We supply coding kits to schools and clubs, where pupils from about ten years build a robot, program it and then rebuild it for the next lesson. We need a small wheeled robot with a sensor arm, for use indoors on tables and hard floors.

1. Volume: 20,000 robots a year.
2. It drives at 0.5 m/s or more on a level hard floor and can turn on the spot.
3. It measures the distance to obstacles ahead, follows a dark line on the floor, and reads room light at least 180 mm above the floor.
4. The arm holds 50 g at its outer end. Pupils can change its shape and reach between lessons with a screwdriver and small spanners.
5. Ready to drive, it fits a storage bin of 215 x 170 mm, 235 mm high, and weighs at most 800 g.
6. It runs on AA cells at 9 V nominal. Cells are changed without tools, and a cell put in backwards must do no harm.
7. It joins our existing construction parts, which have 4.2 mm holes on an 8 mm grid and M4 screws. Toy bricks also fit on top (studs 4.8 mm across, 1.8 mm high, 8 mm apart).
8. Sensors plug in with our flat six-core cables (6P6C plugs). One socket stays free for a further sensor.
9. It is programmed through a USB-B cable or by low-energy radio.
10. With the cells in place it stands on a 15 degree slope in any heading.
11. After running into a wall at full speed it still drives and senses.
12. A wheel held fast must not overheat the motor or wiring. The toy safety standard IEC 62115 applies.

# The design

Positions are in millimetres: y runs rearward from the wheel axle, x to the robot's left, z up from the floor.

**What the lessons ask of it**

1. **Loads.** I estimate 665 g with cells, or 6.5 N. About 3.3 N of it rests on the rear support and 1.6 N on each front wheel. A crash at 0.73 m/s brings 0.5 x 0.665 x 0.73² = 0.18 J. The arm's 50 g weighs 0.49 N.

**Turning on the spot**

2. **Two driven wheels and a ball castor.** The wheels stand 126.6 apart and the castor 104 behind them.
   - Fixed rear wheels lose. With a friction of 0.7 they need 0.7 x 3.3 = 2.3 N to slide sideways, so each front wheel must push 2.3 x 104 / 126.6 = 1.9 N. Its grip is only 0.7 x 1.6 = 1.1 N.
   - The castor drags with about 0.7 N, which asks 0.6 N of each wheel in a spin.
   - An 18 mm steel ball runs in an acetal cup, and an acetal cap carries its thrust into the frame.

3. **TT gearmotors, 1:48, with 70 mm tyres.**
   - Unloaded speed is 200 / 60 x π x 0.070 = 0.73 m/s. A 1:120 gearbox on the same motor would give 0.29 m/s and miss the target.
   - Straight running needs 0.7 / 2 x 0.035 = 0.012 N m per wheel. A spin needs 0.020 N m. The motor is rated at 0.02 N m and stalls at 0.08 N m.
   - At 0.012 N m the speed falls to about 0.62 m/s.
   - The wheel overhangs the gearbox face by 19.3. The moment is 1.6 x 19.3 = 31 N mm, or about 3 MPa in the flatted acetal shaft.

**A place for six cells**

4. **A drawer above the deck.** Nine volts means six AA cells. The gearboxes leave 2 x 25.2 = 50.4 between them, and a cell may be 50.5 long, so the cells cannot lie crosswise there. They lie crosswise on top instead, in an ABS drawer that slides out rearward from an ABS box. A screwed lid would need a tool; a pinched latch does not.

5. **Reversed cells.** At each plus contact a shoulder stands 1.7 off the strip, and the spring leaf rises only 1.5. A flat cell end therefore stops short of it, while the plus pip reaches over the shoulder.

**A frame that pupils can rebuild**

6. **Folded 5052-H32 sheet with tapped holes.** A moulded frame would save the anodising, but its threads would wear as pupils refit the screws. In 2 mm sheet an M4 thread has 2 / 0.7 = 2.9 turns, so the frame needs no loose M4 nuts. The deck is 92 wide, with side flanges 34 deep for the motors and a folded tail that carries the castor.

7. **One stack, four screws.** Four M4 x 42 screws clamp controller and battery box to the deck. Box and case together take 32.3 of their length, which leaves 9.7 for the deck's threads.

**Seeing ahead, down and up**

8. **Nose.** Two M4 screws hold a sandwich of two Z brackets and the bumper's tab under the deck. One bracket carries the ultrasonic board, with its transducers 72 above the floor. The other hangs the line sensor with its lenses 5.4 above the floor. The transducers look over the bumper, which keeps the echo path clear. The bumper leads them by 6.7: its tab gives about 2.7 in a crash, and with a smaller lead than that the wall would reach them.

9. **Arm.** A motorised joint adds a drive that nobody asked for, and a moulded mast cannot be reshaped. I use flat and angled grid plates with M4 bolts and nuts.
   - A straight mast on the same foot would hold the light sensor's board, seen from above, right beside the start button, where a hand comes down. Two cranked plates carry it back, so the board's front edge is 37 behind the button.
   - The top bracket is the weakest section: 24 wide less three 4.2 holes, 1.5 thick, 4.3 mm³. The stress is 0.49 N x 101 mm / 4.3 mm³ = 12 MPa. The bracket yields at about 8 N on the arm's end.

10. **Wings.** Side plates behind the wheels end at about y = 145, some 10 behind the battery lead's loop, so a reversing robot meets a wall with metal before that loop.

**Controller and current**

11. **Case.** Smoked polycarbonate lets the board's lamps show through. The start button is a tongue cut free in the cover, pressing a switch below. Of sixteen brick studs, eight stay free beside two tiles. The board carries a USB-B socket, a low-energy radio module and four 6P6C sockets; three serve the sensors and one stays free.

12. **Supply.** The rail carries at most 1.7 A for two stalled motors, 0.5 A for the 5 V side and 0.5 A for the powered socket, 2.7 A in all. A 3 A resettable fuse sits in the drawer and another on the board. The motor bridges pulse the 9 V down to 6 V and limit each motor to 1 A. A 0.5 A resettable fuse is meant to open under a lasting stall, but such a fuse commonly trips only at about 1 A, the bridge's own limit.

**Making 20,000 a year**

- Sheet parts: stamped in dies, folded where needed, then anodised. The deck's outer hole rows touch the bend zone, so they are made after folding to stay round.
- Plastic parts: injection moulded, with draft. Hub, box, drawer and cover need slides.
- Cell contacts: stamped from 0.3 mm stainless spring strip.
- Tyres: moulded TPE, hollow, stretched over the hub's flange.
- Boards: 1.6 mm FR4, with sockets and sensors soldered on.
- Bought: gearmotors, ball, cells, sockets, plugs, switches, fuses, transducers, screws and nuts.

**Cables**

- Three flat cables run to the line, ultrasonic and light sensors. All are wired pin to pin.
- The motor leads leave by the left rear corner of the frame and loop up to the controller.
- The battery lead hangs in a loop behind the tail, so the drawer comes right out with its plug in.

**Assembly and service**

1. Bolt the gearmotors inside the flanges, then the closed castor under the tail.
2. Fit the nose stack, its two sensor boards and the wings.
3. Stretch the tyres over the hubs, push on the wheels and fit their screws.
4. Bolt up the mast and screw it to the deck.
5. Stand battery box and controller on the deck and fit the four long screws.
6. Bolt on the arm with its light sensor.
7. Load the drawer, slide it in and plug in the cables.

Cells come out by the latch alone. With the plugs pulled and the arm off, four screws free the controller and box.

**Check against the brief**

| Need | Verdict |
|---|---|
| 20,000 a year | Met by the processes chosen: at a shot a minute, a mould makes 20,000 in 333 hours |
| 0.5 m/s, turns on the spot | Speed met by calculation: 0.62 m/s. A spin takes the motor's full running rating of 0.02 N m, and about 0.023 N m with 50 g on the arm, so long spins are to be tested. With that load the castor's drag must first come down from 0.8 N to 0.7 |
| Three sensors, light at 180 mm | Height met: light board 200 mm up. Light reading: to be tested, since the light-sensing chip is not drawn and has yet to be chosen. Distance and line: to be tested; the line lenses' 5.4 lies within their working range of 0.2 to 15 |
| 50 g on the arm, rebuildable | Met: 12 MPa against about 190 at yield; screwdriver and spanners |
| Bin 215 x 170 x 235 | Met without the bumper's buffer: about 199 x 152 x 212. The buffer may add 16 at most |
| 800 g | Met by estimate, 665 g; to be weighed |
| AA cells, no tools, reversal | Cells without tools: met. Reversal: to be tested, since a flat cell end clears the leaf by only 0.2, so every leaf's free rise must be held below 1.7 |
| Grid, bricks, sensor cables, free socket | Met in size: M4 holes 8 apart, studs 4.8 x 1.8 at 8, four 6P6C sockets for three sensors. The bricks' grip is to be tested, as it asks for moulds true to 0.02 |
| USB-B and radio | USB-B socket: met. Programming by cable or radio: to be tested, since controller, USB bridge and radio module are named but not drawn; they must be placed on the board first |
| 15 degree slope | To be tested; estimated to tip at 21, but only gear friction keeps it from rolling, as there is no brake. Each gearmotor must hold 6.5 x sin 15° / 2 x 0.035 = 0.03 N m, or a brake must be added. The arm's 50 g lowers the tipping angle, by how much is still to be worked out |
| Wall at full speed | Not yet met: the bumper keeps the wall off the transducers, but its tab bends for good. To be tested once the bumper has a buffer; see below |
| Stalled wheel, IEC 62115 | To be tested, after choosing a motor fuse that carries the 0.36 A of running and surely trips below the stall current |

**A bumper that reaches the wall first**

A tall flat wall meets the bumper 15 below its tab. The tab's weakest section is that of the arm's top bracket, 4.3 mm³: it yields at about 0.8 N m and folds at 1.2 N m. A crash of 0.18 J therefore bends it by 0.18 / 1.2 = 0.15 rad. The bumper goes back by 15 x 0.15 = 2.3, and by 0.4 more as it swings down, which leaves the transducers 4 behind the wall. A low obstacle pushes the bumper's lower edge back by about 7, and the line sensor's board is 20 behind it.

The bend is a lasting one, though. One crash lowers the bumper by about 5 of the 10 it has above the floor, and a second brings it almost to the floor. Before release the tab must take a crash at 0.73 m/s without a lasting bend. At the bumper's lower edge, 42 below the tab, it bears only 0.8 / 0.042 = 19 N, so a soft buffer on the bumper's face must give at least 0.18 / 19 = 0.0095 m, or 9.5, even if it pushes back evenly all the way. A solid rubber block pushes harder the more it is squeezed and would have to give twice that, 19, but the bin leaves only 215 - 199 = 16 for the whole buffer. It should therefore be hollow and fold at a nearly steady push. Its shape and rubber have to be worked out and tried; the model doesn't have it yet.

Weak spots I accept:

- With the drawer pulled out, the robot tips at about 11 degrees.
- A hand leaning on the arm can bend the top bracket.
- The motors have no encoders, so straight running depends on how well the pair matches.
- Castor and output shafts run in plain plastic and are unsealed, so grit will wear them.

design.py (build123d, millimetres) builds the pieces and their assembly, and ends with product, the parts list, where each made piece names the folder of its shop programs. Its other words: bodies: what moves as one, the first standing still; joins: how the copies of a body hold; joints: a tree, each at 0 in the pose drawn; holds_by: the pair that keeps a setting, or hand, or load; followers: pushed along until they touch; rolls: how it runs on the floor; cables: drawn only; order: each copy with the way it comes from, and how far; show: about six seconds of the product at work; along: threaded on before the wire is fixed; limbs: a latch, tab or flap that bends as part of its piece; yearly: how many are made in a year; spec: the ratings, loads, sizes and flows of such a product; drives: what moves each axis; tools: tool points with their payload. Part 1 of 3:

FILE: design.py
"""Two-wheeled coding robot with a sensor mast. The axle lies on y = 0, the nose points to -y, the robot's left is +x."""
import functools
import math

from build123d import *


# Construction system
GRID = 8
HOLE = 4.2  # passes an M4 screw
M4 = 4
EDGE = GRID / 2  # from the last hole to a plate's edge
CORNER = 2
THICK, THIN = 2, 1.5  # tapped and plain sheet; each is bent to a radius of its thickness. The kit has no nuts for the green plates: M4 holds by three turns and strips at about 2.6 kN
K_FACTOR = 0.38
DRAFT = 1
UP = (Align.CENTER, Align.CENTER, Align.MIN)
DOWN = (Align.CENTER, Align.CENTER, Align.MAX)
SIDES = (1, -1)  # left, right

# Wheels
TYRE_D, TYRE_W = 70, 25
TYRE_WALL, TYRE_CROWN = 2.6, 0.3
NOTCHES, NOTCH_DEEP, NOTCH_LONG, NOTCH_WIDE, NOTCH_TIP, NOTCH_PHASE = 15, 1, 10.5, 9.6, 5.6, 4.5
HUB_D, HUB_LONG, HUB_BORE = 56, 30.8, 48.6
RIM_FLANGE, RIM_SEAT, RIM_WELL = 1.6, 52.6, 48.4
TYRE_BORE = RIM_SEAT - 1  # stretched on the seat, the beads carry the torque
HUB_FACE, HUB_LEDGE, HUB_BACK, HUB_WEB = 4.5, 7, -4, 1.8  # heights from the tyre's middle; web thickness
SPOKES, SPOKE_W, WINDOW_R = 6, 6.8, 22.1
BOSS_D, BOSS_BORE, BOSS_FLOOR, SHAFT_PLAY = 9, 5.4, 2, 0.08
AXLE_Z = TYRE_D / 2
WHEEL_X = 63.3

# Gearmotor, TT size
GEARBOX_W, GEARBOX_T, GEARBOX_NOSE, GEARBOX_TAIL = 22.5, 18.8, 11.3, -26.3
GEARBOX_SEAM = 1.5  # from the middle, beside the lug
SHAFT_D, SHAFT_FLAT, SHAFT_OUT = 5.4, 3.7, 9
MOTOR_BOLT_Y, MOTOR_BOLT_PITCH, MOTOR_PEG_Y, MOTOR_LUG = 20.5, 17.5, 11, 14.3
CRADLE_END, CRADLE_T, CAN_END, MOTOR_END = -37.5, 16.8, -50.5, -52.9
MOTOR_TAG_Y, MOTOR_TAG_Z = 48.8, 7.2
SLEEVE_START, SLEEVE_END, SLEEVE_T, SLEEVE_BULGE = -34.5, -52, 0.3, 11.3

# Chassis
DECK = AXLE_Z + 22  # top of the deck
DECK_HALF, DECK_FRONT, DECK_REAR = 46, -12, 108.5  # the tail is bent a thickness clear of the last row of holes
DECK_ROW_X = 5 * GRID
WINDOW_HALF, WINDOW_FRONT, WINDOW_REAR = 28, 12, 84
FLANGE_DEEP, CUTAWAY_DEEP, CUTAWAY_Y = 34, 13.5, 6
FLANGE_ROWS = [DECK - 12 - GRID * k for k in range(3)]
KEYHOLE_YS, KEYHOLE_D, KEYHOLE_SLOT = (48, 88), 11, 6.5
TAIL_HALF, TAIL_DEEP, TAIL_FOOT = 30, 32, 9.5  # rear flange and its foot
CASTOR_Y, CASTOR_EAR = 13 * GRID, 2 * GRID
NOSE_SCREW_Y = -GRID

# Z bracket
BRACKET_HALF, Z_LONG, Z_FLANGE, Z_HOLE = 12, 34, 9, 5

# Bumper
BUMPER_Y, BUMPER_Z, BUMPER_HALF = -54, 10, 51  # leads the transducers by 6.7, more than its tab gives in a crash
CHIN_HALF, CHIN_SLANT, CHIN_HIGH = 35, 20.5, 27.7
BROW_LEAN, BROW_HIGH, NOTCH_HIGH, NOTCH_HALF, EAR_INNER = 23, 26.5, 9.5, 25, 34.5
TAB_SAG = 14
SMILE_R, SMILE_LOW, SMILE_ARC, SMILE_W = 10.8, 18.4, 100, 3.6

# Wings
WING_X, WING_FOOT_Y, WING_TOE, WING_LEAN = 68, 8 * GRID, 3, 29
WING_LOW, WING_CREASE = 19, 58
WING_CHIN, WING_HEEL, WING_THROAT, WING_BACK = 5.5, 37.5, 2.2, 51.5  # lengths along the lower panel
WING_TOP = [(65.3, 22), (62.6, 39.6), (27.3, 39.6), (0.6, 19)]  # corners of the upper panel, from the crease
GILL_AT, GILL_PITCH, GILL_LONG, GILL_W, GILL_ANGLE = (32.5, 25.5), 8.7, 19, 4.2, 55

# Mast
L_LEG, L_HOLE = 26, 6
CRANK_T, CRANK_EDGE, CRANK_ANGLE, CRANK_LONG, CRANK_SHORT = 2.5, 4.1, 45, 7, 2  # legs in grid steps
CRANK_HOLE, ARM_HOLES = 4.1, 11
FOOT_X, FOOT_Y = -DECK_ROW_X - 2 * GRID - L_HOLE, 7 * GRID  # outer face and middle of the foot
KNEE_Y, KNEE_Z = FOOT_Y + GRID, DECK + L_HOLE + 2 * GRID
POST_Y = KNEE_Y + CRANK_LONG * GRID * math.sin(math.radians(CRANK_ANGLE))
POST_Z = KNEE_Z + CRANK_LONG * GRID * math.cos(math.radians(CRANK_ANGLE))
HEAD_X, HEAD_Z = FOOT_X - CRANK_T, POST_Z + CRANK_LONG * GRID + 2 * GRID + L_HOLE  # outer faces of the top bracket
ARM_ROOT_X = HEAD_X + L_HOLE + 2 * GRID
MODULE_X = ARM_ROOT_X + 2 * GRID

# Battery box and drawer, about the middle of the four long screws
STACK_Y, STACK_SCREW_X, STACK_SCREW_Y, STACK_HOLE = 7 * GRID, 4 * GRID, 6 * GRID, 4.4
STACK_SCREWS = [(s * STACK_SCREW_X, t * STACK_SCREW_Y) for t in SIDES for s in SIDES]
BOX_H, BOX_HALF, BOX_POST_R, BOX_MOUTH_Y = 22.5, 30.4, 4, 50
BOX_RIB_X, BOX_RIB_T, BOX_RIB_YS = 32, 1.5, [-17 + 2 * GRID * k for k in range(4)]
POCKET_FRONT, POCKET_HALF, POCKET_FLOOR, POCKET_DRAFT = -50, 27.7, 2.2, 0.55  # at its closed end; the roof is as thick as the floor
KEY_X, KEY_W, KEY_H = 20, 1.2, 2.8  # a rail on the pocket's floor, at the mouth; it keeps an upturned drawer out
DRAWER_PLAY, DRAWER_WALL, DRAWER_FACE, DRAWER_END, DRAWER_INNER = 0.25, 1.2, 2.2, 54.5, 26
LATCH_ROOT, LATCH_Y, LATCH_END, LATCH_W = 27.5, 46, 66, 16  # the tab reaches a fingertip past the rear flange
LATCH_T, LATCH_BARB, LATCH_LIFT, LATCH_OVERRUN = 2.8, 1.2, 2.3, 0.5  # overrun: the drawer can go so far past the click
RIDGE_T, RIDGE_H = 1.8, 2.5  # under the tab's end
GRIP_W, GRIP_T, GRIP_Z, GRIP_END, GRIP_R = 26, 2, 12, 63, 3  # a fixed lip over the tab; finger and thumb pinch the two
CELLS, CELL_PITCH, CELL_D, CELL_LONG, CELL_Z, CELL_FIRST = 6, 14.9, 14.3, 50.3, 12.4, -40.5  # AA cells (IEC LR6: 49.5 to 50.5 long, 14.5 across at most)
CELL_YS = [CELL_FIRST + CELL_PITCH * k for k in range(CELLS)]
PLUS_SIDES = [-SIDES[k % 2] for k in range(CELLS)]  # the first cell's plus points to the right
CONTACT_T, CONTACT_H, CONTACT_Z, CONTACT_MARGIN, CONTACT_BARB, CONTACT_NOTCH = 0.3, 14, 5.9, 6.85, 0.3, 2.2
LEAF_W, LEAF_TIP_W, LEAF_ROOT, LEAF_TIP, LEAF_GAP, LEAF_R = 5.2, 2.8, 11.7, 4, 1, 3
LEAF_FREE = 1.5  # rise of a free leaf; leaf and frame bend together at 3.8 N/mm, and press with 2 N on the shortest cell and 4 N on the longest
SHOULDER_OUT, SHOULDER_W = 1.7, 1.6  # at each plus contact: the pip (5.5 across, 1 high at least) reaches the leaf over it, a flat end can't
RIB_T, RIB_Z = 1.2, CELL_Z - 3.2  # cross ribs tie the walls against the leaves; the shoulders are as high
MARK_X, MARK_LONG, MARK_W, MARK_H = 11.8, 4, 1, 0.3  # plus and minus in each bay (IEC 62115)
TAG_AT, TAG_W, TAG_LONG, TAG_R = 4.2, 2.4, 3, 1.8  # solder tag of an end contact
KEEPER_GAPS = ((0, 2, 4, 6), (0, 1, 3, 5, 6))  # gaps between the cells, left and right
KEEPER_T, KEEPER_STEM, KEEPER_W, KEEPER_H, KEEPER_SLOT = 1, 1.6, 3, 2.2, 0.45
CRADLE_X, CRADLE_R = 15, 7.35
LEAD_X, LEAD_Z, LEAD_HOLE, WIRE = -17.5, 7, 4, 1.3
CLIP_X, CLIP_Z = -19.5, 5.6  # notches in the cross ribs hold the plus lead
FUSE_AT, FUSE_D, FUSE_T, FUSE_PITCH, FUSE_LEG = (-21.9, 44.5, 13.5), 7.1, 3, 5.1, 0.5  # behind the last cell

# Controller, about the same middle; the seam is level with the top of the board
CASE_W, CASE_L, CASE_R, TRAY_H, TRAY_WALL = 73, 105, 3, 7, 1.8
PCB = 1.6
BOARD_SCREWS = [(27, -20), (-27, -20), (7, 30), (-20, 30)]
BOARD_PROPS = [(0, -8), *[(s * 32, y) for s in SIDES for y in (9.4, 25.2)], (8.5, 48.5), (-9.5, 48.5)]  # under the button and the sockets
SEAM = DECK + BOX_H + TRAY_H
BRIM, COVER_WALL, ROOF_WALL = 2.8, 2, 2.4
# The dome's level sections: height, half width, nose, and how full the cheeks are (2 is an ellipse)
DOME = [(1, 36.1, -52.1, 2.05), (4, 36, -52, 2), (7, 35.9, -51.8, 1.92), (10, 35.7, -51.3, 1.8), (13, 35.1, -49.8, 1.65), (16, 33.6, -45.2, 1.6), (19, 31.3, -37.6, 1.65), (22, 29.2, -29, 1.8),
        (25, 27.6, -20, 1.9), (28, 26.4, -11, 2)]
NOSE_FLAT, NOSE_LONG, DOME_REAR = 15, 38, 52.2
ROOF_Z, ROOF_FLAT = 27, 21
ROOF = [(4, 25.7), (-12, 23.3), (-24, 21.2), (-36, 18.9), (-56, 14.6)]  # the crown falls to the nose
CROWN_HALF, CROWN_NOSE, CROWN_FLAT, CROWN_FULL, CROWN_STEP = 26.5, -34.5, 13, 1.7, 0.8
SCOOP_X, SCOOP_Y = 27.6, 43.6
TONGUE_HALF, TONGUE_TIP, TONGUE_ROOT, TONGUE_SLOT = 8.5, -21.5, 18, 1.3
GROOVE_HALF, GROOVE_TIP, GROOVE_DEEP = 13.3, -25.5, 1.2
BUTTON_Y, RING_D, RING_W = -14, 9.6, 1.2
PLUNGER_W, PLUNGER_RIB, PLUNGER_GAP = 4.6, 1.1, 0.6  # the gap takes up the tolerances of switch, board and case
VENT_PITCH, VENT_W, VENT_YS, VENT_DEEP = 11, 6, (-50.8, -36.5), 0.9
FIN_T, FIN_FRONT, FIN_RAMP, FIN_REAR, FIN_Z, FIN_DRAFT = 1.7, 29, 42, 57.5, 29.2, 0.6
FIN_FOOT = 13  # the fins end so far above the seam, and leave a finger room at the power switch
HOOKS = [(-38, 7), (42.7, 3)]  # on each side of the cover: place along it, and width
HOOK_X, HOOK_T, HOOK_CATCH, HOOK_END, HOOK_BARB = CASE_W / 2 - TRAY_WALL - 0.15, 1.1, -5.5, -6.8, 0.45  # outer face; heights from the seam
STUD_D, STUD_H = 4.8, 1.8  # toy brick standard
STUD_XS, STUD_YS = (2 * GRID, 3 * GRID), [GRID * k for k in range(3, 7)]
TILE_W, TILE_L, TILE_H, STUD_GRIP = 7.8, 31.8, 3.2, 0.04  # toy brick standard, 1 x 4, whose clutch asks for moulds true to 0.02
TILE_WALL = (TILE_W - STUD_D) / 2 + STUD_GRIP
PORT_X, PORT_YS, USB_Y, PAIR_Y, PORT_PLAY = 36, (1.8, 17), 33.3, 33, 0.35  # the play is all round a socket, under it too
HEADER_XS, SUPPLY_X, REAR_PORT_Y = (21, 13.6), LEAD_X, 51.6

# Sockets and switches; the mouths face -y
JACK_W, JACK_L, JACK_H, JACK_AXIS = 12.4, 12.5, 11.7, 5  # modular jack, 6P6C
PLUG_W, PLUG_H, PLUG_DEEP, PLUG_OUT = 9.65, 6.6, 10, 3  # modular plug, 6P6C
USB_W, USB_L, USB_H = 12, 16.3, 10.9  # USB-B
SUPPLY_W, SUPPLY_L, SUPPLY_H, SUPPLY_AXIS = 9, 14.5, 11, 6.5  # barrel socket 5.5 x 2.1
HEADER_W, HEADER_L, HEADER_H = 5.9, 7.6, 4.8  # PH header with two pins
SWITCH_W, SWITCH_L, SWITCH_H, SWITCH_TRAVEL, SWITCH_LEVER = 12.7, 6.6, 6.4, 3, 8
TACT_W, TACT_BODY, TACT_H, TACT_TRAVEL = 6, 3.5, 7, 0.25
CAN_D, CAN_H, CAN_MOUTH, CAN_X, MESH = 16, 12.7, 6.3, 2 * GRID, 1.1
# Pins as x, y and the hole that takes them
JACK_PINS = [(1.02 * (2.5 - k), 10.84 - 2.54 * (k % 2), 0.9) for k in range(6)]  # Wayconn MJEA-660X1
JACK_PEGS = [(s * 6, 6, 2.3) for s in SIDES]
UPRIGHT_TAILS = [(1.27 * (2.5 - k), -JACK_H / 2 - 0.8) for k in range(6)]  # surface-mounted, with two anchors
UPRIGHT_ANCHORS = [(s * (JACK_W / 2 + 0.8), 0) for s in SIDES]
USB_PINS = [(1.25, 14.8, 0.9), (-1.25, 14.8, 0.9), (-1.25, 12.8, 0.9), (1.25, 12.8, 0.9), (6.02, 10.1, 2.3), (-6.02, 10.1, 2.3)]
SUPPLY_PINS = [(0, 13.7, 2.6), (0, 7.7, 2.6), (4.7, 10.7, 2.6)]
HEADER_PINS = [(s, 6.25, 0.8) for s in SIDES]
SWITCH_PINS = [(x, 4.6, 1.3) for x in (-4.7, 0, 4.7)]
TACT_PINS = [(s * 3.25, t * 2.25, 1) for t in SIDES for s in SIDES]
PAIR_PINS = [*[(s * 2.25, 2.55, 1) for s in SIDES], *[(s * 3.5, 5.05, 1.3) for s in SIDES]]  # C&K PTS645V: two contacts, two frame legs
CAN_PINS = [(s * 5, 0, 1.1) for s in SIDES]
EYE_PINS = [(-s * 1.27, t * 2.75, 1) for t in SIDES for s in SIDES]  # Vishay TCRT5000, seen from the lenses: anode, cathode, collector, emitter

# Sensor boards
RANGER_HALF, RANGER_TOP, RANGER_LOW, RANGER_TAB, RANGER_CAN_Y, RANGER_JACK_Y = 28, 32, 4.3, -4.8, 14.4, 18.2  # from the screws
MODULE_W, MODULE_L, MODULE_R = 24, 48, 2.5
EYE_X, EYE_Y, EYE_H, EYE_SPACER = 6, -17.5, 7, 3.5
LINE_SCREW_Y = -GRID  # the line sensor hangs by its front pair of holes, well behind the bumper's chin
LIGHT_HOLE_Y, COLLAR_Y = 1, -15.5
COLLAR_BASE, COLLAR_BASE_H, COLLAR_D, COLLAR_H, COLLAR_BORE, COLLAR_EAR = 16, 6.3, 15.4, 10, 11.6, 9.7
COLLAR_ROOF = 1.5

# Castor, about the ball's centre
BALL_D, BALL_PLAY = 18, 0.2
CASTOR_TOP, CASTOR_PLATE, CASTOR_LIP, CUP_R, CASTOR_NOSE = DECK - TAIL_DEEP - BALL_D / 2, 3, -4.5, 11.4, 13.2
CAP_R, CAP_BRIM, CAP_GRIP = 9.55, 1.2, 3

# Screws
HEAD_D, HEAD_H, SHORT_SCREW, LONG_SCREW = 7.8, 1.7, 9, 42
PILOT, PC_PILOT = 1.8, 1.9  # for tapping screws 2.2; polycarbonate bears less strain


def sin(degrees):
    return math.sin(math.radians(degrees))


def cos(degrees):
    return math.cos(math.radians(degrees))


def tan(degrees):
    return math.tan(math.radians(degrees))


def rounded(corners):
    """A polygon through corners (x, y) or (x, y, radius)."""
    with BuildSketch() as shape:
        Polygon(*[c[:2] for c in corners], align=None)
        for x, y, *radius in corners:
            if radius:
                fillet(shape.vertices().sort_by_distance((x, y, 0))[0], radius[0])
    return shape.sketch


def both_sides(corners):
    """Completes the +x half of an outline."""
    return corners + [(-x, *rest) for x, *rest in reversed(corners)]


def grid(xs, ys):
    return [(x, y) for x in xs for y in ys]


def steps(first, last):
    return [GRID * k for k in range(first, last + 1)]


# ---------------------------------------------------------------- sheet metal

def allowance(angle, thickness, radius=None):
    return math.radians(abs(angle)) * ((radius or thickness) + K_FACTOR * thickness)


def bend(start, end, angle, thickness, radius=None):
    """A bend that begins on the line from start to end and folds what lies to its left; positive is up."""
    start, end = Vector(start), Vector(end)
    along = (end - start).normalized()
    return dict(start=start, end=end, along=along, onward=Vector(-along.Y, along.X), angle=angle, radius=radius or thickness, width=allowance(angle, thickness, radius))


def bend_zone(b, margin=0):
    first, last = b["start"] - b["along"] * margin, b["end"] + b["along"] * margin
    return Face(Wire.make_polygon([first, last, last + b["onward"] * b["width"], first + b["onward"] * b["width"]]))


def folded(blank, thickness, bends):
    """The blank, folded bend by bend from its base outward."""
    flats = blank.cut(*[bend_zone(b, 0.2) for b in bends]).faces()
    flat_at = lambda point: min(range(len(flats)), key=lambda k: flats[k].distance_to(point))
    seats, elbows = {}, []
    for b in bends:
        middle = (b["start"] + b["end"]) / 2
        seat = seats.setdefault(flat_at(middle - b["onward"] * 0.1), Location())
        centre = b["start"] + Vector(0, 0, thickness + b["radius"] if b["angle"] > 0 else -b["radius"])
        turn = Location(centre) * Location((0, 0, 0), b["along"], b["angle"]) * Location(-centre)
        seats[flat_at(middle + b["onward"] * (b["width"] + 0.1))] = seat * turn * Location(-b["onward"] * b["width"])
        rise = Vector(0, 0, thickness)
        section = Face(Wire.make_polygon([b["start"], b["end"], b["end"] + rise, b["start"] + rise]))
        elbows.append(Solid.revolve(section, abs(b["angle"]), Axis(centre, b["along"] * math.copysign(1, b["angle"]))).moved(seat))
    with BuildPart() as sheet:
        add([Solid.extrude(flats[k], (0, 0, thickness)).moved(seat) for k, seat in seats.items()] + elbows)
    return sheet.part


def blank_of(outline, holes=(), windows=()):
    """A flat blank with grid holes (x, y) or (x, y, d) and windows."""
    with BuildSketch() as blank:
        add(rounded(outline))
        for d in {h[2] if len(h) > 2 else HOLE for h in holes}:
            with Locations(*[h[:2] for h in holes if (h[2] if len(h) > 2 else HOLE) == d]):
                Circle(d / 2, mode=Mode.SUBTRACT)
        for window in windows:
            add(rounded(window), mode=Mode.SUBTRACT)
    return blank.sketch


# The chassis lies on its back: its x is the robot's y, and the flanges fold up.
QUARTER = allowance(90, THICK)
DECK_FLAT = DECK_HALF - 2 * THICK
TAIL_KNEE = DECK_REAR + QUARTER + TAIL_DEEP - 4 * THICK
TAIL_END = TAIL_KNEE + QUARTER + TAIL_FOOT


def unfolded(z):
    """How far the height z on a flange lies beyond the deck's flat."""
    return QUARTER + DECK - 2 * THICK - z


def keyhole(y):
    """A slot from the flange's edge into a round head, as corners."""
    edge, centre, r, slot = DECK_FLAT + unfolded(DECK - FLANGE_DEEP), DECK_FLAT + unfolded(FLANGE_ROWS[1]), KEYHOLE_D / 2, KEYHOLE_SLOT / 2
    return [(y + slot, edge, 1.5), (y + slot, centre + r - 0.5, 1), (y + r, centre + 1.5, 3), (y + r, centre - r, r - 0.3),
            (y - r, centre - r, r - 0.3), (y - r, centre + 1.5, 3), (y - slot, centre + r - 0.5, 1), (y - slot, edge, 1.5)]


FLANGE_EDGE, CUTAWAY_EDGE = DECK_FLAT + unfolded(DECK - FLANGE_DEEP), DECK_FLAT + unfolded(DECK - CUTAWAY_DEEP)
CHASSIS_HALF = [(TAIL_END, TAIL_HALF, CORNER), (DECK_REAR, TAIL_HALF), (DECK_REAR, FLANGE_EDGE - 10, 6), (DECK_REAR - 7, FLANGE_EDGE, 3), *keyhole(KEYHOLE_YS[1]), *keyhole(KEYHOLE_YS[0]),
                (CUTAWAY_Y, FLANGE_EDGE, CORNER), (CUTAWAY_Y, CUTAWAY_EDGE, 3), (DECK_FRONT, CUTAWAY_EDGE, CORNER)]
CHASSIS_OUTLINE = CHASSIS_HALF + [(x, -y, *r) for x, y, *r in reversed(CHASSIS_HALF)]
CHASSIS_WINDOW = [(WINDOW_FRONT, -WINDOW_HALF, 1.5), (WINDOW_REAR, -WINDOW_HALF, 1.5), (WINDOW_REAR, WINDOW_HALF, 1.5), (WINDOW_FRONT, WINDOW_HALF, 1.5)]
TOP_ROW, MIDDLE_ROW, LOW_ROW = FLANGE_ROWS
FLANGE_HOLES = [*grid((32, 40, 80), (TOP_ROW, LOW_ROW)), *grid((64,), FLANGE_ROWS), (72, MIDDLE_ROW), (96, TOP_ROW), (104, TOP_ROW), (104, MIDDLE_ROW),
                (MOTOR_PEG_Y, AXLE_Z, 4.4), *[(MOTOR_BOLT_Y, AXLE_Z + s * MOTOR_BOLT_PITCH / 2, 3.2) for s in SIDES]]
FLANGE_TAPS = grid((WING_FOOT_Y - GRID, WING_FOOT_Y + GRID), (TOP_ROW, LOW_ROW))
STACK_TAPS = [(STACK_Y + y, x) for x, y in STACK_SCREWS]
ROW_TAPS = grid((-GRID, GRID, FOOT_Y - GRID, FOOT_Y + GRID), (DECK_ROW_X, -DECK_ROW_X))
DECK_ROWS = [h for h in grid(steps(-1, 13), (DECK_ROW_X, -DECK_ROW_X)) if h not in ROW_TAPS]  # beside the bends
CASTOR_ROW = TAIL_KNEE + QUARTER + DECK_REAR - CASTOR_Y  # on the foot, in the flat
CHASSIS_HOLES = [*[h for h in grid((-GRID, 0, 96), steps(-4, 4)) + grid((88,), (32, -32)) if h not in STACK_TAPS], *grid((CASTOR_Y,), steps(-3, 3)),
                 *[(y, s * (DECK_FLAT + unfolded(z)), *d) for y, z, *d in FLANGE_HOLES for s in SIDES],
                 *grid([DECK_REAR + unfolded(z) for z in FLANGE_ROWS[:2]], steps(-3, 3)), *[(CASTOR_ROW, x) for x in steps(-3, 3) if abs(x) != CASTOR_EAR]]
CHASSIS_BENDS = [bend((DECK_FRONT, DECK_FLAT), (DECK_REAR, DECK_FLAT), 90, THICK), bend((DECK_REAR, -DECK_FLAT), (DECK_FRONT, -DECK_FLAT), 90, THICK),
                 bend((DECK_REAR, TAIL_HALF), (DECK_REAR, -TAIL_HALF), 90, THICK), bend((TAIL_KNEE, TAIL_HALF), (TAIL_KNEE, -TAIL_HALF), 90, THICK)]


def through_deck(places, d):
    """Holes as mouth, direction and diameter."""
    return [((x, y, 0), (0, 0, 1), d) for x, y in places]


CHASSIS_TAPPED = [*through_deck(STACK_TAPS + ROW_TAPS, M4), *[((y, s * DECK_HALF, DECK - z), (0, -s, 0), M4) for y, z in FLANGE_TAPS for s in SIDES],
                  *[((CASTOR_Y, s * CASTOR_EAR, TAIL_DEEP), (0, 0, -1), M4) for s in SIDES]]


def drill(holes, depth):
    for d in {h[2] for h in holes}:
        with Locations(*[Plane(at, z_dir=along).offset(-0.5) for at, along, size in holes if size == d]):
            Cylinder(d / 2, depth + 0.5, align=UP, mode=Mode.SUBTRACT)


def make_chassis():
    with BuildPart() as chassis:
        add(folded(blank_of(CHASSIS_OUTLINE, CHASSIS_HOLES, [CHASSIS_WINDOW]), THICK, CHASSIS_BENDS))
        drill(through_deck(DECK_ROWS, HOLE) + CHASSIS_TAPPED, 2 * THICK)
    return chassis.part


Z_WEB = Z_LONG / 2 - 2 * THICK
Z_END = Z_WEB + QUARTER + Z_FLANGE - 2 * THICK
Z_OUTLINE = both_sides([(BRACKET_HALF, -Z_END, CORNER), (BRACKET_HALF, Z_END, CORNER)])
Z_HOLES = grid(steps(-1, 1), steps(-1, 1))
Z_BENDS = [bend((-BRACKET_HALF, Z_WEB), (BRACKET_HALF, Z_WEB), 90, THICK), bend((BRACKET_HALF, -Z_WEB), (-BRACKET_HALF, -Z_WEB), -90, THICK)]
Z_DRILLED = [((x, s * Z_LONG / 2, z), (0, -s, 0), M4 if x else HOLE) for s, z in ((1, Z_HOLE), (-1, THICK - Z_HOLE)) for x in steps(-1, 1)]


def make_z_bracket():
    with BuildPart() as bracket:
        add(folded(blank_of(Z_OUTLINE, Z_HOLES), THICK, Z_BENDS))
        drill(Z_DRILLED, 2 * THICK)
    return bracket.part


# The bumper's face is its underside: chin, brow, then a tab that runs back under the deck.
OUTER_R = 2 * THIN
TAB_Z = DECK - 2 * THICK  # top of the tab
BROW = CHIN_HIGH + allowance(BROW_LEAN, THIN)
TAB_ROOT = BROW + NOTCH_HIGH
TAB_RAMP = (TAB_Z - BUMPER_Z - CHIN_HIGH - NOTCH_HIGH * cos(BROW_LEAN) - OUTER_R) / sin(TAB_SAG)
TAB_KINK = TAB_ROOT + allowance(90 - TAB_SAG - BROW_LEAN, THIN) + TAB_RAMP
TAB_LEVEL_Y = BUMPER_Y + OUTER_R + NOTCH_HIGH * sin(BROW_LEAN) + TAB_RAMP * cos(TAB_SAG)
TAB_SCREWS = TAB_KINK + allowance(TAB_SAG, THIN) + NOSE_SCREW_Y - TAB_LEVEL_Y
BUMPER_OUTLINE = both_sides([(CHIN_HALF, 0, 4), (BUMPER_HALF, CHIN_SLANT, 4), (BUMPER_HALF, BROW + BROW_HIGH, 4), (EAR_INNER, BROW + BROW_HIGH, 3), (NOTCH_HALF, TAB_ROOT, CORNER),
                             (BRACKET_HALF, TAB_ROOT), (BRACKET_HALF, TAB_SCREWS + EDGE, CORNER)])
BUMPER_HOLES = grid(steps(-1, 1), (TAB_SCREWS, TAB_SCREWS - GRID))
BUMPER_BENDS = [bend((-BUMPER_HALF, CHIN_HIGH), (BUMPER_HALF, CHIN_HIGH), BROW_LEAN, THIN), bend((-BRACKET_HALF, TAB_ROOT), (BRACKET_HALF, TAB_ROOT), 90 - TAB_SAG - BROW_LEAN, THIN),
                bend((-BRACKET_HALF, TAB_KINK), (BRACKET_HALF, TAB_KINK), TAB_SAG, THIN)]


def smile():
    with BuildSketch() as slot:
        with BuildLine(mode=Mode.PRIVATE) as arc:
            CenterArc((0, SMILE_LOW + SMILE_R), SMILE_R, -90 - SMILE_ARC / 2, SMILE_ARC)
        SlotArc(arc.edge(), SMILE_W)
    return slot.sketch


def make_bumper():
    with BuildPart() as bumper:
        with BuildSketch(mode=Mode.PRIVATE) as blank:
            add(blank_of(BUMPER_OUTLINE, BUMPER_HOLES))
            add(smile(), mode=Mode.SUBTRACT)
        add(folded(blank.sketch, THIN, BUMPER_BENDS))
    return bumper.part


# A wing's x runs rearward from the end of its arm, and its y is the height above the floor.
ARM_LOW, ARM_HIGH = MIDDLE_ROW - BRACKET_HALF, MIDDLE_ROW + BRACKET_HALF
WING_ARM_Y = WING_FOOT_Y + BRACKET_HALF  # where the foot turns outward
WING_KNEE = -allowance(90 + WING_TOE, THIN) - (WING_X - DECK_HALF - 2 * OUTER_R)
WING_SCREWS = WING_KNEE - allowance(90, THIN) - (WING_ARM_Y - WING_FOOT_Y)
WING_FOLD = WING_CREASE + allowance(WING_LEAN, THIN)
WING_OUTLINE = [(WING_SCREWS - BRACKET_HALF, ARM_LOW, CORNER), (WING_THROAT, ARM_LOW, 1), (WING_CHIN, WING_LOW, 3), (WING_HEEL, WING_LOW, 3), (WING_BACK, WING_CREASE), (WING_BACK, WING_FOLD),
                *[(x, WING_FOLD + y, 3) for x, y in WING_TOP], (WING_THROAT, WING_FOLD), (WING_THROAT, ARM_HIGH, 1), (WING_SCREWS - BRACKET_HALF, ARM_HIGH, CORNER)]
WING_HOLES = grid([WING_SCREWS + x for x in steps(-1, 1)], FLANGE_ROWS)
WING_GILLS = [(GILL_AT[0] + k * GILL_PITCH, WING_FOLD + GILL_AT[1]) for k in range(3)]
WING_BENDS = [bend((WING_THROAT, WING_CREASE), (WING_BACK, WING_CREASE), -WING_LEAN, THIN), bend((0, ARM_LOW), (0, ARM_HIGH), -90 - WING_TOE, THIN),
              bend((WING_KNEE, ARM_LOW), (WING_KNEE, ARM_HIGH), 90, THIN)]


def make_left_wing():
    with BuildPart() as wing:
        with BuildSketch(mode=Mode.PRIVATE) as blank:
            add(blank_of(WING_OUTLINE, WING_HOLES))
            with Locations(*WING_GILLS):
                SlotOverall(GILL_LONG, GILL_W, rotation=GILL_ANGLE, mode=Mode.SUBTRACT)
        add(folded(blank.sketch, THIN, WING_BENDS))
    return wing.part


def make_right_wing():
    with BuildPart() as wing:
        mirror(make_left_wing(), about=Plane.XY.offset(THIN / 2))
    return wing.part


L_END = allowance(90, THIN) + L_LEG - 2 * OUTER_R
L_ROWS = [L_HOLE + x for x in steps(0, 2)]
L_OUTLINE = both_sides([(BRACKET_HALF, -L_LEG, CORNER), (BRACKET_HALF, L_END, CORNER)])
L_HOLES = grid(steps(-1, 1), [y for row in L_ROWS[1:] for y in (-row, L_END - L_LEG + row)])
L_BENDS = [bend((-BRACKET_HALF, -OUTER_R), (BRACKET_HALF, -OUTER_R), 90, THIN)]
L_DRILLED = [hole for x in steps(-1, 1) for hole in (((x, -L_HOLE, 0), (0, 0, 1), HOLE), ((x, 0, L_HOLE), (0, -1, 0), HOLE))]


def make_l_bracket():
    with BuildPart() as bracket:
        add(folded(blank_of(L_OUTLINE, L_HOLES), THIN, L_BENDS))
        drill(L_DRILLED, 2 * THIN)
    return bracket.part


def short_leg(x, y):
    """A point of the cranked plate's short leg, which is turned about the corner hole."""
    return x * cos(CRANK_ANGLE) + y * sin(CRANK_ANGLE), y * cos(CRANK_ANGLE) - x * sin(CRANK_ANGLE)


CRANK_OUT, CRANK_TOP, CRANK_TOE = GRID + CRANK_EDGE, CRANK_LONG * GRID + CRANK_EDGE, -CRANK_SHORT * GRID - CRANK_EDGE
CRANK_OUTLINE = [(CRANK_OUT, CRANK_TOP, CORNER), (-CRANK_EDGE, CRANK_TOP, CORNER), (-CRANK_EDGE, CRANK_EDGE * tan(CRANK_ANGLE / 2), CORNER),
                 (*short_leg(-CRANK_EDGE, CRANK_TOE), CORNER), (*short_leg(CRANK_OUT, CRANK_TOE), CORNER), (CRANK_OUT, -CRANK_OUT * tan(CRANK_ANGLE / 2), CRANK_OUT)]
CRANK_HOLES = [(*at, CRANK_HOLE) for at in grid(steps(0, 1), steps(0, CRANK_LONG)) + [short_leg(x, y) for x, y in grid(steps(0, 1), steps(-CRANK_SHORT, 0)) if x or y]]


def make_cranked_plate():
    with BuildPart() as plate:
        extrude(blank_of(CRANK_OUTLINE, CRANK_HOLES), amount=CRANK_T)
    return plate.part


ARM_OUTLINE = both_sides([(BRACKET_HALF, -EDGE, CORNER), (BRACKET_HALF, (ARM_HOLES - 1) * GRID + EDGE, CORNER)])
ARM_GRID = [(*at, HOLE) for at in grid(steps(-1, 1), steps(0, ARM_HOLES - 1))]


def make_arm_plate():
    with BuildPart() as plate:
        extrude(blank_of(ARM_OUTLINE, ARM_GRID), amount=THICK)
    return plate.part


# A contact lies against the drawer's wall, its barbs bitten into two keepers; each leaf is lanced from it and bears on the end of a cell.
def leaf_angle(rise):
    return round(math.degrees(math.asin(rise / (LEAF_ROOT - LEAF_TIP - 0.1))), 1)


LEAF_ANGLE = leaf_angle(DRAWER_INNER - CELL_LONG / 2 - CONTACT_T)
LEAF_PRELOAD = leaf_angle(LEAF_FREE) - LEAF_ANGLE


def contact_flat(leaves, tag=False):
    """Outline, windows and bends of a contact with leaves at these places. Notches pass the drawer's shoulders and ribs; a solder tag is bent in beside the cell's bottom."""
    half = max(leaves) + CONTACT_MARGIN
    shank, neck, notch = half - CONTACT_BARB, RIB_Z - CONTACT_Z + 0.3, CONTACT_NOTCH / 2
    outline = both_sides([(shank, 0, 0.3), (shank, 0.6), (half, 1.6), (shank, 1.7), (shank, neck), (half, neck), (half, CONTACT_H, 0.5)])
    inner, outer, top, sill = LEAF_W / 2, LEAF_W / 2 + LEAF_GAP, LEAF_ROOT + 0.5, LEAF_TIP - LEAF_GAP
    window = both_sides([(notch, -0.5), (notch, sill), (outer, sill, 0.5), (outer, top, 0.4), (inner, top, 0.4), (inner, LEAF_ROOT - 0.5), (LEAF_TIP_W / 2, LEAF_TIP, 0.5)])
    windows = [[(x + u, *v) for u, *v in window] for x in leaves]
    bends = [bend((x + inner, LEAF_ROOT), (x - inner, LEAF_ROOT), LEAF_ANGLE, CONTACT_T, LEAF_R) for x in leaves]
    if tag:
        left, right, end = TAG_AT - TAG_W / 2, TAG_AT + TAG_W / 2, -allowance(90, CONTACT_T, TAG_R) - TAG_LONG
        outline += [(left, 0), (left, end, 0.5), (right, end, 0.5), (right, 0)]
        bends.append(bend((right, 0), (left, 0), 90, CONTACT_T, TAG_R))
    else:
        windows.append(both_sides([(notch, -0.5), (notch, neck, 0.4)]))
    return outline, windows, bends


BRIDGE_LEAVES, END_LEAVES = (-CELL_PITCH / 2, CELL_PITCH / 2), (0,)
CONTACT_PILOT = (-3.8, 1.5, 1.5)  # the die's pilot hole


def contact(leaves, tag=False):
    outline, windows, bends = contact_flat(leaves, tag)
    with BuildPart() as strip:
        add(folded(blank_of(outline, [CONTACT_PILOT], windows), CONTACT_T, bends))
    return strip.part


def make_bridge_contact():
    return contact(BRIDGE_LEAVES)


def make_end_contact():
    return contact(END_LEAVES, tag=True)


# ---------------------------------------------------------------- wheels and castor

def ring(points):
    """A solid of revolution about z from (radius, z) corners."""
    with BuildPart() as turned:
        with BuildSketch(Plane.XZ):
            add(rounded(points))
        revolve(axis=Axis.Z)
    return turned.part


def about_middle(points):
    """Completes the upper half of a (radius, z) section."""
    return points + [(r, -z, *rest) for r, z, *rest in reversed(points) if z]


def make_tyre():
    outer, side, bead = TYRE_D / 2, TYRE_W / 2, TYRE_W / 2 - RIM_FLANGE
    with BuildPart() as tyre:
        add(ring([*about_middle([(outer, 0), (outer - TYRE_CROWN, side, 0.8), (HUB_D / 2, side), (HUB_D / 2, bead - 0.15), (TYRE_BORE / 2, bead - 0.15), (TYRE_BORE / 2, bead - 2.2),
                                 (HUB_D / 2 + 2, side - TYRE_WALL), (outer - TYRE_WALL - 0.2, side - TYRE_WALL, 1.5)])]))
        with BuildPart(mode=Mode.PRIVATE) as notch:
            with BuildSketch(Plane.YZ.offset(outer - 3)):
                Polygon(*both_sides([(NOTCH_TIP / 2, side - NOTCH_LONG), (NOTCH_WIDE / 2 + 0.2, side + 1)]), align=None)
            extrude(amount=4)
            Cone(outer - NOTCH_DEEP, outer - NOTCH_DEEP - TYRE_CROWN, side + 1.5, align=UP, mode=Mode.SUBTRACT)
            mirror(about=Plane.XY)
        with PolarLocations(0, NOTCHES):
            add(notch.part, mode=Mode.SUBTRACT)
    return tyre.part


def spoke_window(grow):
    """The funnel between two spokes, grown by a wall."""
    reach, half_gap = HUB_BORE / 2 + 1, 180 / SPOKES
    mouth = lambda r: r * tan(half_gap) - SPOKE_W / 2 / cos(half_gap)
    with BuildPart() as funnel:
        for z, tip, narrow, wide in ((HUB_BACK - 0.5, 14.6, 2.4, 4.6), (HUB_LEDGE + 0.5, 11.4, mouth(11.4), mouth(reach) - 0.6)):
            with BuildSketch(Plane.XY.offset(z)):
                add(rounded([(tip - grow, -narrow - grow, 2 + grow), (reach, -wide - grow), (reach, wide + grow), (tip - grow, narrow + grow, 2 + grow)]))
        loft()
    return funnel.part


def shaft_section(play=0):
    with BuildSketch() as section:
        Circle(SHAFT_D / 2 + play)
        Rectangle(SHAFT_FLAT + 2 * play, 2 * SHAFT_D, mode=Mode.INTERSECT)
    return section.sketch


BOSS_END = TYRE_W / 2 - HUB_LONG
SHAFT_SEAT = DECK_HALF - THICK + SHAFT_OUT - WHEEL_X  # the shaft's end, in the hub


def make_hub():
    side, bore, well, boss = TYRE_W / 2, HUB_BORE / 2, RIM_WELL / 2, BOSS_D / 2
    flange, reach = side - RIM_FLANGE, WINDOW_R + 1.2
    holes = PolarLocations(GRID, SPOKES, 180 / SPOKES).locations
    with BuildPart(mode=Mode.PRIVATE) as hollow:  # behind the spokes
        add(ring([(0, HUB_BACK - 1), (reach + 1, HUB_BACK - 1), (reach + 1, HUB_LEDGE - HUB_WEB), (12, HUB_FACE - HUB_WEB), (0, HUB_FACE - HUB_WEB)]))
        with PolarLocations(0, SPOKES):
            add(spoke_window(1.3), mode=Mode.SUBTRACT)
        with Locations(*[at * Pos(0, 0, HUB_BACK - 2) for at in holes]):
            Cone(3.1, 3.25, 10, align=UP, mode=Mode.SUBTRACT)
        with Locations((0, 0, HUB_BACK - 2)):
            Cone(GRID - 1.6, GRID - 1.45, 10, align=UP, mode=Mode.SUBTRACT)
    with BuildPart(mode=Mode.PRIVATE) as window:
        add(spoke_window(0))
        with Locations((0, 0, HUB_BACK - 1)):
            Cone(WINDOW_R - 0.25, WINDOW_R, 13, align=UP, mode=Mode.INTERSECT)
    with BuildPart() as hub:
        add(ring([(0, HUB_BACK), (reach, HUB_BACK), (reach, HUB_LEDGE - 0.3), (12, HUB_FACE), (0, HUB_FACE)]))
        add(hollow.part, mode=Mode.SUBTRACT)
        channel = [(HUB_D / 2, side), (HUB_D / 2, flange), (RIM_SEAT / 2, flange - 0.15), (RIM_SEAT / 2, 5.6), (well, 4.2)]
        add(ring([*about_middle(channel), (bore, -side), (bore - 0.15, -HUB_LEDGE), (WINDOW_R + 0.45, -HUB_LEDGE + 0.6), (WINDOW_R + 0.15, HUB_LEDGE), (bore - 0.15, HUB_LEDGE), (bore, side)]))
        add(ring([(0, BOSS_END), (boss - 0.7, BOSS_END), (boss - 0.3, BOSS_END + 0.4), (boss, HUB_FACE - 1), (0, HUB_FACE - 1)]))
        with PolarLocations(0, SPOKES):
            add(window.part, mode=Mode.SUBTRACT)
        with BuildSketch(Plane.XZ, mode=Mode.PRIVATE) as barb:  # gussets where each spoke meets the rim
            Polygon((17, 5.2), (bore + 0.3, HUB_LEDGE - 1), (bore + 0.3, HUB_LEDGE + 1.8), align=None)
        for k, s in grid(range(SPOKES), SIDES):
            add(extrude(barb.sketch, amount=0.5, both=True, mode=Mode.PRIVATE).moved(Rot(0, 0, (k + 0.5) * 360 / SPOKES) * Pos(0, s * (SPOKE_W / 2 - 0.6), 0)))
        with Locations(*[at * Pos(0, 0, HUB_BACK) for at in holes]):
            Cone(1.95, 2.1, 10, align=UP, mode=Mode.SUBTRACT)
        with Locations((0, 0, SHAFT_SEAT + BOSS_FLOOR)):
            Cone(BOSS_BORE / 2 - 0.2, BOSS_BORE / 2, 14, align=UP, mode=Mode.SUBTRACT)
        Cylinder(1.2, 2 * HUB_LONG, mode=Mode.SUBTRACT)
        extrude(Plane.XY.offset(BOSS_END) * shaft_section(SHAFT_PLAY), amount=SHAFT_SEAT - BOSS_END, mode=Mode.SUBTRACT)  # TT motor shaft
        extrude(Plane.XY.offset(BOSS_END) * shaft_section(SHAFT_PLAY + 0.4), amount=0.4, taper=45, mode=Mode.SUBTRACT)
    return hub.part


def make_castor_housing():
    socket, plate = BALL_D / 2 + BALL_PLAY, CASTOR_TOP - CASTOR_PLATE
    with BuildPart() as housing:
        with BuildSketch(Plane.XY.offset(CASTOR_TOP)):
            add(rounded(both_sides([(4.5, -CASTOR_NOSE, 6), (CASTOR_EAR + 5, -3.8, 3.5), (CASTOR_EAR + 5, 3.8, 3.5), (4.5, CASTOR_NOSE, 6)])))
        extrude(amount=-CASTOR_PLATE, taper=DRAFT)
        add(ring([(0, CASTOR_LIP), (CUP_R - 1.8, CASTOR_LIP), (CUP_R - 0.35, -1), (CUP_R, plate, 0.8), (CUP_R + 1, plate), (CUP_R + 1, plate + 0.5), (0, plate + 0.5)]))
        Sphere(socket, arc_size2=0, align=(Align.CENTER, Align.CENTER, Align.MAX), mode=Mode.SUBTRACT)
        seat = CASTOR_TOP - CAP_BRIM
        add(ring([(0, 0), (socket, 0), (CAP_R, seat - CAP_GRIP), (CAP_R, seat - 0.3), (CAP_R + 0.3, seat), (CAP_R + 1.1, seat), (CAP_R + 1.15, CASTOR_TOP), (0, CASTOR_TOP)]), mode=Mode.SUBTRACT)
        with Locations(*[(s * CASTOR_EAR, 0, CASTOR_TOP) for s in SIDES]):
            Hole(STACK_HOLE / 2, CASTOR_PLATE)
    return housing.part


def make_castor_cap():  # its brim is clamped between housing and chassis
    seat, grip, low = CASTOR_TOP - CAP_BRIM, CAP_R - 0.1, 6.5
    with BuildPart() as cap:
        add(ring([(0, low), (grip - 0.7, low), (grip - 0.5, seat - CAP_GRIP), (grip, seat - CAP_GRIP + 0.5), (grip, seat), (CAP_R + 0.95, seat), (CAP_R + 0.95, CASTOR_TOP),
                  (grip - 1.9, CASTOR_TOP), (grip - 2.1, low + 1.8, 0.5), (4, BALL_D / 2 + 0.8), (0, BALL_D / 2 + 1.6)]))
        with Locations((0, 0, 0.03 - BALL_PLAY)):  # the ball bears on the crown and is free at the rim
            Sphere(BALL_D / 2 + BALL_PLAY, mode=Mode.SUBTRACT)
    return cap.part


# ---------------------------------------------------------------- battery box

def taper_at(y):
    """Half width and floor thickness of the box's pocket at y."""
    growth = (y - POCKET_FRONT) * tan(POCKET_DRAFT)
    return POCKET_HALF + growth, POCKET_FLOOR - growth


def tunnel(sections):
    """A straight loft along y through (y, half width below, half width above, floor, roof)."""
    with BuildPart() as solid:
        for y, below, above, floor, roof in sections:
            with BuildSketch(Plane.XZ.offset(-y)):
                Polygon(*both_sides([(below, floor), (above, roof)]), align=None)
        loft()
    return solid.part


def key_rail(end, play=0):
    """The rail that runs in a slot of the drawer's floor; it grows toward the pocket's closed end."""
    sections = [(y, KEY_W / 2 + (BOX_MOUTH_Y - y) * tan(POCKET_DRAFT) + play, taper_at(y)[1] + KEY_H + play) for y in (POCKET_FRONT, end)]
    return Pos(KEY_X, 0) * tunnel([(y, half + 0.1, half, 0, top) for y, half, top in sections])


def box_pocket(end=BOX_MOUTH_Y + 5):
    with BuildPart() as pocket:
        add(tunnel([(y, half, half, floor, BOX_H - floor) for y in (POCKET_FRONT, end) for half, floor in [taper_at(y)]]))
        add(key_rail(BOX_MOUTH_Y), mode=Mode.SUBTRACT)
    return pocket.part

def make_battery_box():
    middle, outer, front = Plane.XY.offset(BOX_H / 2), STACK_SCREW_X + BOX_POST_R, -STACK_SCREW_Y - BOX_POST_R
    with BuildPart() as box:
        with BuildSketch(middle):
            add(rounded(both_sides([(outer, front, BOX_POST_R - 0.5), (outer, front + 7, 4), (BOX_HALF, front + 16, 4), (BOX_HALF, BOX_MOUTH_Y)])))
        extrude(amount=BOX_H / 2, both=True, taper=DRAFT)
        with BuildSketch(middle):
            with Locations(*STACK_SCREWS[:2]):
                Circle(BOX_POST_R)
            with Locations(*grid((BOX_RIB_X - 1.5, 1.5 - BOX_RIB_X), BOX_RIB_YS)):
                Rectangle(3, BOX_RIB_T)
        extrude(amount=BOX_H / 2, both=True, taper=DRAFT)
        with Locations((0, 0, BOX_H / 2)):
            Box(2 * BOX_RIB_X - 0.4, 2 * STACK_SCREW_Y - 2, 2)
        add(box_pocket(), mode=Mode.SUBTRACT)
        with BuildSketch(middle):
            with Locations(*STACK_SCREWS):
                Circle(STACK_HOLE / 2)
            with Locations(*[(s * (BOX_HALF + 0.3), front + 10.5) for s in SIDES]):
                Circle(1.5)  # cores the front posts out
        extrude(amount=BOX_H / 2, both=True, taper=-0.6, mode=Mode.SUBTRACT)
        with Locations((0, LATCH_Y + 0.05, 0)):
            Box(LATCH_W - 1, 4.2, 6, align=(Align.CENTER, Align.MAX, Align.CENTER), mode=Mode.SUBTRACT)  # takes the drawer's latch
    return box.part


def drawer_floor(y):
    return taper_at(y)[1] + DRAWER_PLAY


DRAWER_FRONT = POCKET_FRONT + LATCH_OVERRUN


def drawer_block():
    """The drawer's outside, which follows the taper of the box's pocket."""
    with BuildPart() as block:
        add(tunnel([(y, half - DRAWER_PLAY - 0.2, half - DRAWER_PLAY, floor + DRAWER_PLAY, BOX_H - floor - DRAWER_PLAY) for y in (DRAWER_FRONT, DRAWER_END + 0.2) for half, floor in [taper_at(y)]]))
        with BuildSketch(Plane.YZ):  # draft on both ends
            Polygon((DRAWER_FRONT + 0.2, 0), (DRAWER_END - 0.2, 0), (DRAWER_END, BOX_H), (DRAWER_FRONT, BOX_H), align=None)
        extrude(amount=BOX_HALF, both=True, mode=Mode.INTERSECT)
    return block.part


LATCH_Z = drawer_floor(LATCH_Y)
FACE_INSIDE = DRAWER_END - DRAWER_FACE - 0.5  # just inside the drawer's face


def latch_window(end):
    """The window in the drawer's face over the latch; its lintel stops the latch before it is bent too far."""
    half, sill = LATCH_W / 2 + DRAWER_WALL, LATCH_Z + LATCH_T
    return tunnel([(y, half + grow, half + grow, sill - grow, sill + LATCH_LIFT + grow) for y in (FACE_INSIDE, end) for grow in [(y - FACE_INSIDE) * tan(DRAFT)]])


def lead_hole(end):
    with BuildPart() as pin:
        with BuildSketch(Plane.XZ.offset(-FACE_INSIDE)):
            with Locations((LEAD_X, LEAD_Z)):
                Circle(LEAD_HOLE / 2)
        extrude(amount=FACE_INSIDE - end)
    return pin.part


def key_slot():
    return key_rail(BOX_MOUTH_Y + LATCH_OVERRUN + DRAWER_PLAY, DRAWER_PLAY)


def make_battery_drawer():
    front, back = DRAWER_FRONT, DRAWER_END - DRAWER_FACE
    keeper, sole, middle, bay = DRAWER_INNER - KEEPER_SLOT, drawer_floor(front) + 0.3, sum(CELL_YS) / CELLS, CELLS * CELL_PITCH + DRAWER_WALL
    keepers = [(s, CELL_FIRST + (k - 0.5) * CELL_PITCH) for s, gaps in zip(SIDES, KEEPER_GAPS) for k in gaps]
    ribs, shoulder = [y + CELL_PITCH / 2 for y in CELL_YS[:-1]], DRAWER_INNER - CONTACT_T - SHOULDER_OUT
    with BuildPart() as drawer:
        add(drawer_block())
        with BuildPart(mode=Mode.SUBTRACT):
            add(tunnel([(y, DRAWER_INNER - 0.03, DRAWER_INNER + 0.15, drawer_floor(y) + DRAWER_WALL, BOX_H) for y in (front + 1, back + 0.2)]))
            with BuildSketch(Plane.YZ):
                Polygon((front + DRAWER_WALL + 0.15, 0), (back - 0.2, 0), (back, BOX_H), (front + DRAWER_WALL - 0.05, BOX_H), align=None)
            extrude(amount=BOX_HALF, both=True, mode=Mode.INTERSECT)
        with BuildPart():  # two cradles hold the cells clear of the lead on the floor
            with BuildSketch(Plane.XY.offset(sole - 0.1)):
                with Locations(*grid((-CRADLE_X, CRADLE_X), (middle,))):
                    Rectangle(DRAWER_WALL, bay)
            extrude(amount=CELL_Z - CELL_D / 4 - sole, taper=DRAFT)
            with Locations(*[Location((0, y, CELL_Z + CRADLE_R - CELL_D / 2 - 0.02), (0, 90, 0)) for y in CELL_YS]):
                Cylinder(CRADLE_R, CELL_LONG, mode=Mode.SUBTRACT)
        with BuildPart():  # cross ribs between the cells, and a shoulder under each pip
            with BuildSketch(Plane.XY.offset(sole - 0.1)):
                with Locations(*grid((0,), ribs)):
                    Rectangle(2 * DRAWER_INNER + DRAWER_WALL, RIB_T)
                with Locations(*[(s * (shoulder + 1.25), y) for s, y in zip(PLUS_SIDES, CELL_YS)]):
                    Rectangle(2.6, SHOULDER_W)
            extrude(amount=RIB_Z - sole + 0.1, taper=0.6)
            with BuildSketch(Plane.XZ):
                with Locations((CLIP_X, CLIP_Z)):
                    Polygon(*both_sides([(WIRE / 2 + 0.03, 0), (WIRE / 2 + 0.1, RIB_Z - CLIP_Z + 0.1)]), align=None)
                for s in SIDES:  # lead-in for the can's edge
                    Polygon((s * (shoulder - 0.2), RIB_Z - 0.8), (s * (shoulder + 0.5), RIB_Z + 0.1), (s * (shoulder - 0.2), RIB_Z + 0.1), align=None)
            extrude(amount=BOX_MOUTH_Y, both=True, mode=Mode.SUBTRACT)
        for plus, y in zip(PLUS_SIDES, CELL_YS):
            with BuildSketch(Plane.XY.offset(drawer_floor(y) + DRAWER_WALL + MARK_H)):
                with Locations(*grid((MARK_X, -MARK_X), (y,))):
                    Rectangle(MARK_LONG, MARK_W)
                with Locations((plus * MARK_X, y)):
                    Rectangle(MARK_W, MARK_LONG)
            extrude(amount=-2 * MARK_H)
        with BuildSketch(Plane.XY.offset(sole - 0.1)):  # a keeper takes the edges of two contacts
            for s, y in keepers:
                with Locations((s * keeper, y)):
                    Rectangle(2 * KEEPER_T, KEEPER_STEM)
                    with Locations((-s * KEEPER_T / 2, 0)):
                        Rectangle(KEEPER_T, KEEPER_W)
            Rectangle(2 * BOX_HALF, -2 * front - DRAWER_WALL, mode=Mode.INTERSECT)
        extrude(amount=CONTACT_Z + KEEPER_H - sole + 0.1, taper=0.6)
        with BuildSketch(Plane.XY.offset(sole - 0.1)):  # the contacts stand on these ledges
            with Locations(*[(s * (keeper + 0.2), y) for s, y in keepers]):
                Rectangle(KEEPER_T + 0.2, KEEPER_W - 0.2)
            Rectangle(2 * BOX_HALF, -2 * front - DRAWER_WALL, mode=Mode.INTERSECT)
        extrude(amount=CONTACT_Z - sole + 0.1)
        with BuildPart():  # the latch's arm grows out of the floor between two ribs; 3.5 to 6 N under its tab free the barb
            with BuildSketch(Plane.YZ):
                Polygon((ribs[-2], LATCH_Z + 0.5), (ribs[-2], LATCH_Z + LATCH_T), (LATCH_END, LATCH_Z + LATCH_T), (LATCH_END - 0.1, LATCH_Z - RIDGE_H), (LATCH_END - RIDGE_T + 0.2, LATCH_Z - RIDGE_H),
                        (LATCH_END - RIDGE_T, LATCH_Z), (LATCH_Y + 1, LATCH_Z), align=None)
            extrude(amount=LATCH_W / 2, both=True)
            with BuildSketch(Plane.XY.offset(LATCH_Z + LATCH_T)):
                add(rounded(both_sides([(LATCH_W / 2, 0), (LATCH_W / 2, LATCH_END, 1)])))
            extrude(amount=-LATCH_T - RIDGE_H, taper=DRAFT, mode=Mode.INTERSECT)
        with BuildSketch(Plane.YZ):
            Polygon((LATCH_Y - 4, LATCH_Z + 0.2), (LATCH_Y - 0.5, LATCH_Z - LATCH_BARB), (LATCH_Y, LATCH_Z - LATCH_BARB), (LATCH_Y, LATCH_Z + 0.2), align=None)
        extrude(amount=LATCH_W / 2 - 1, both=True)
        with Locations(*[(s * (LATCH_W + DRAWER_WALL) / 2, LATCH_ROOT, -RIDGE_H) for s in SIDES]):
            Box(DRAWER_WALL, DRAWER_END - LATCH_ROOT + 0.5, RIDGE_H + LATCH_Z + LATCH_T + 0.5, align=(Align.CENTER, Align.MIN, Align.MIN), mode=Mode.SUBTRACT)
        with BuildPart():  # the lip for the thumb
            add(tunnel([(y, GRIP_W / 2, GRIP_W / 2, GRIP_Z + thin, GRIP_Z + GRIP_T - thin) for y, thin in ((DRAWER_END - 1, 0), (GRIP_END, 0.2))]))
            with BuildSketch():
                add(rounded(both_sides([(GRIP_W / 2, DRAWER_END - 2), (GRIP_W / 2 - 0.3, GRIP_END, GRIP_R)])))
            extrude(amount=BOX_H, mode=Mode.INTERSECT)
        add([latch_window(LATCH_END + 1), lead_hole(LATCH_END), key_slot()], mode=Mode.SUBTRACT)
    return drawer.part


# ---------------------------------------------------------------- controller case

# Windows in the cover, as the middle of the sill, the way out, width and height; the sockets reach over the tray's rim
SOCKET_WINDOWS = [*[((s * PORT_X, y), (s, 0), JACK_W, JACK_H) for s in SIDES for y in PORT_YS], ((PORT_X, USB_Y), (1, 0), USB_W, USB_H),
                  ((sum(HEADER_XS) / 2, REAR_PORT_Y), (0, 1), HEADER_XS[0] - HEADER_XS[1] + HEADER_W, HEADER_H), ((SUPPLY_X, REAR_PORT_Y), (0, 1), SUPPLY_W, SUPPLY_H)]
SWITCH_WINDOWS = [((-PORT_X, PAIR_Y), (-1, 0), 4.5, 6), ((0, REAR_PORT_Y), (0, 1), 8, 5.5)]


def sill(at, out):
    return Plane(at, x_dir=(-out[1], out[0], 0), z_dir=(*out, 0))


def rim_notches():
    """The board rests on its posts, not on its sockets."""
    with BuildPart() as notches:
        for at, out, wide, _ in SOCKET_WINDOWS:
            with Locations(sill(at, out)):
                Box(wide + 2 * PORT_PLAY, PORT_PLAY, 2 * TRAY_WALL + 1, align=(Align.CENTER, Align.MAX, Align.CENTER))
    return notches.solids()


def hook_windows():
    """Each hook of the cover goes through the floor and catches under the wall."""
    with BuildPart() as windows:
        for s, (y, wide) in grid(SIDES, HOOKS):
            for inner, outer, top in ((HOOK_X - HOOK_T - 0.7, HOOK_X + 0.05, TRAY_WALL - TRAY_H + 1), (HOOK_X - 0.5, HOOK_X + HOOK_BARB + 0.15, HOOK_CATCH + 0.05)):
                with Locations((s * (inner + outer) / 2, y, -TRAY_H)):
                    Box(outer - inner, wide + 0.5, TRAY_H + top, align=UP)
    return windows.solids()
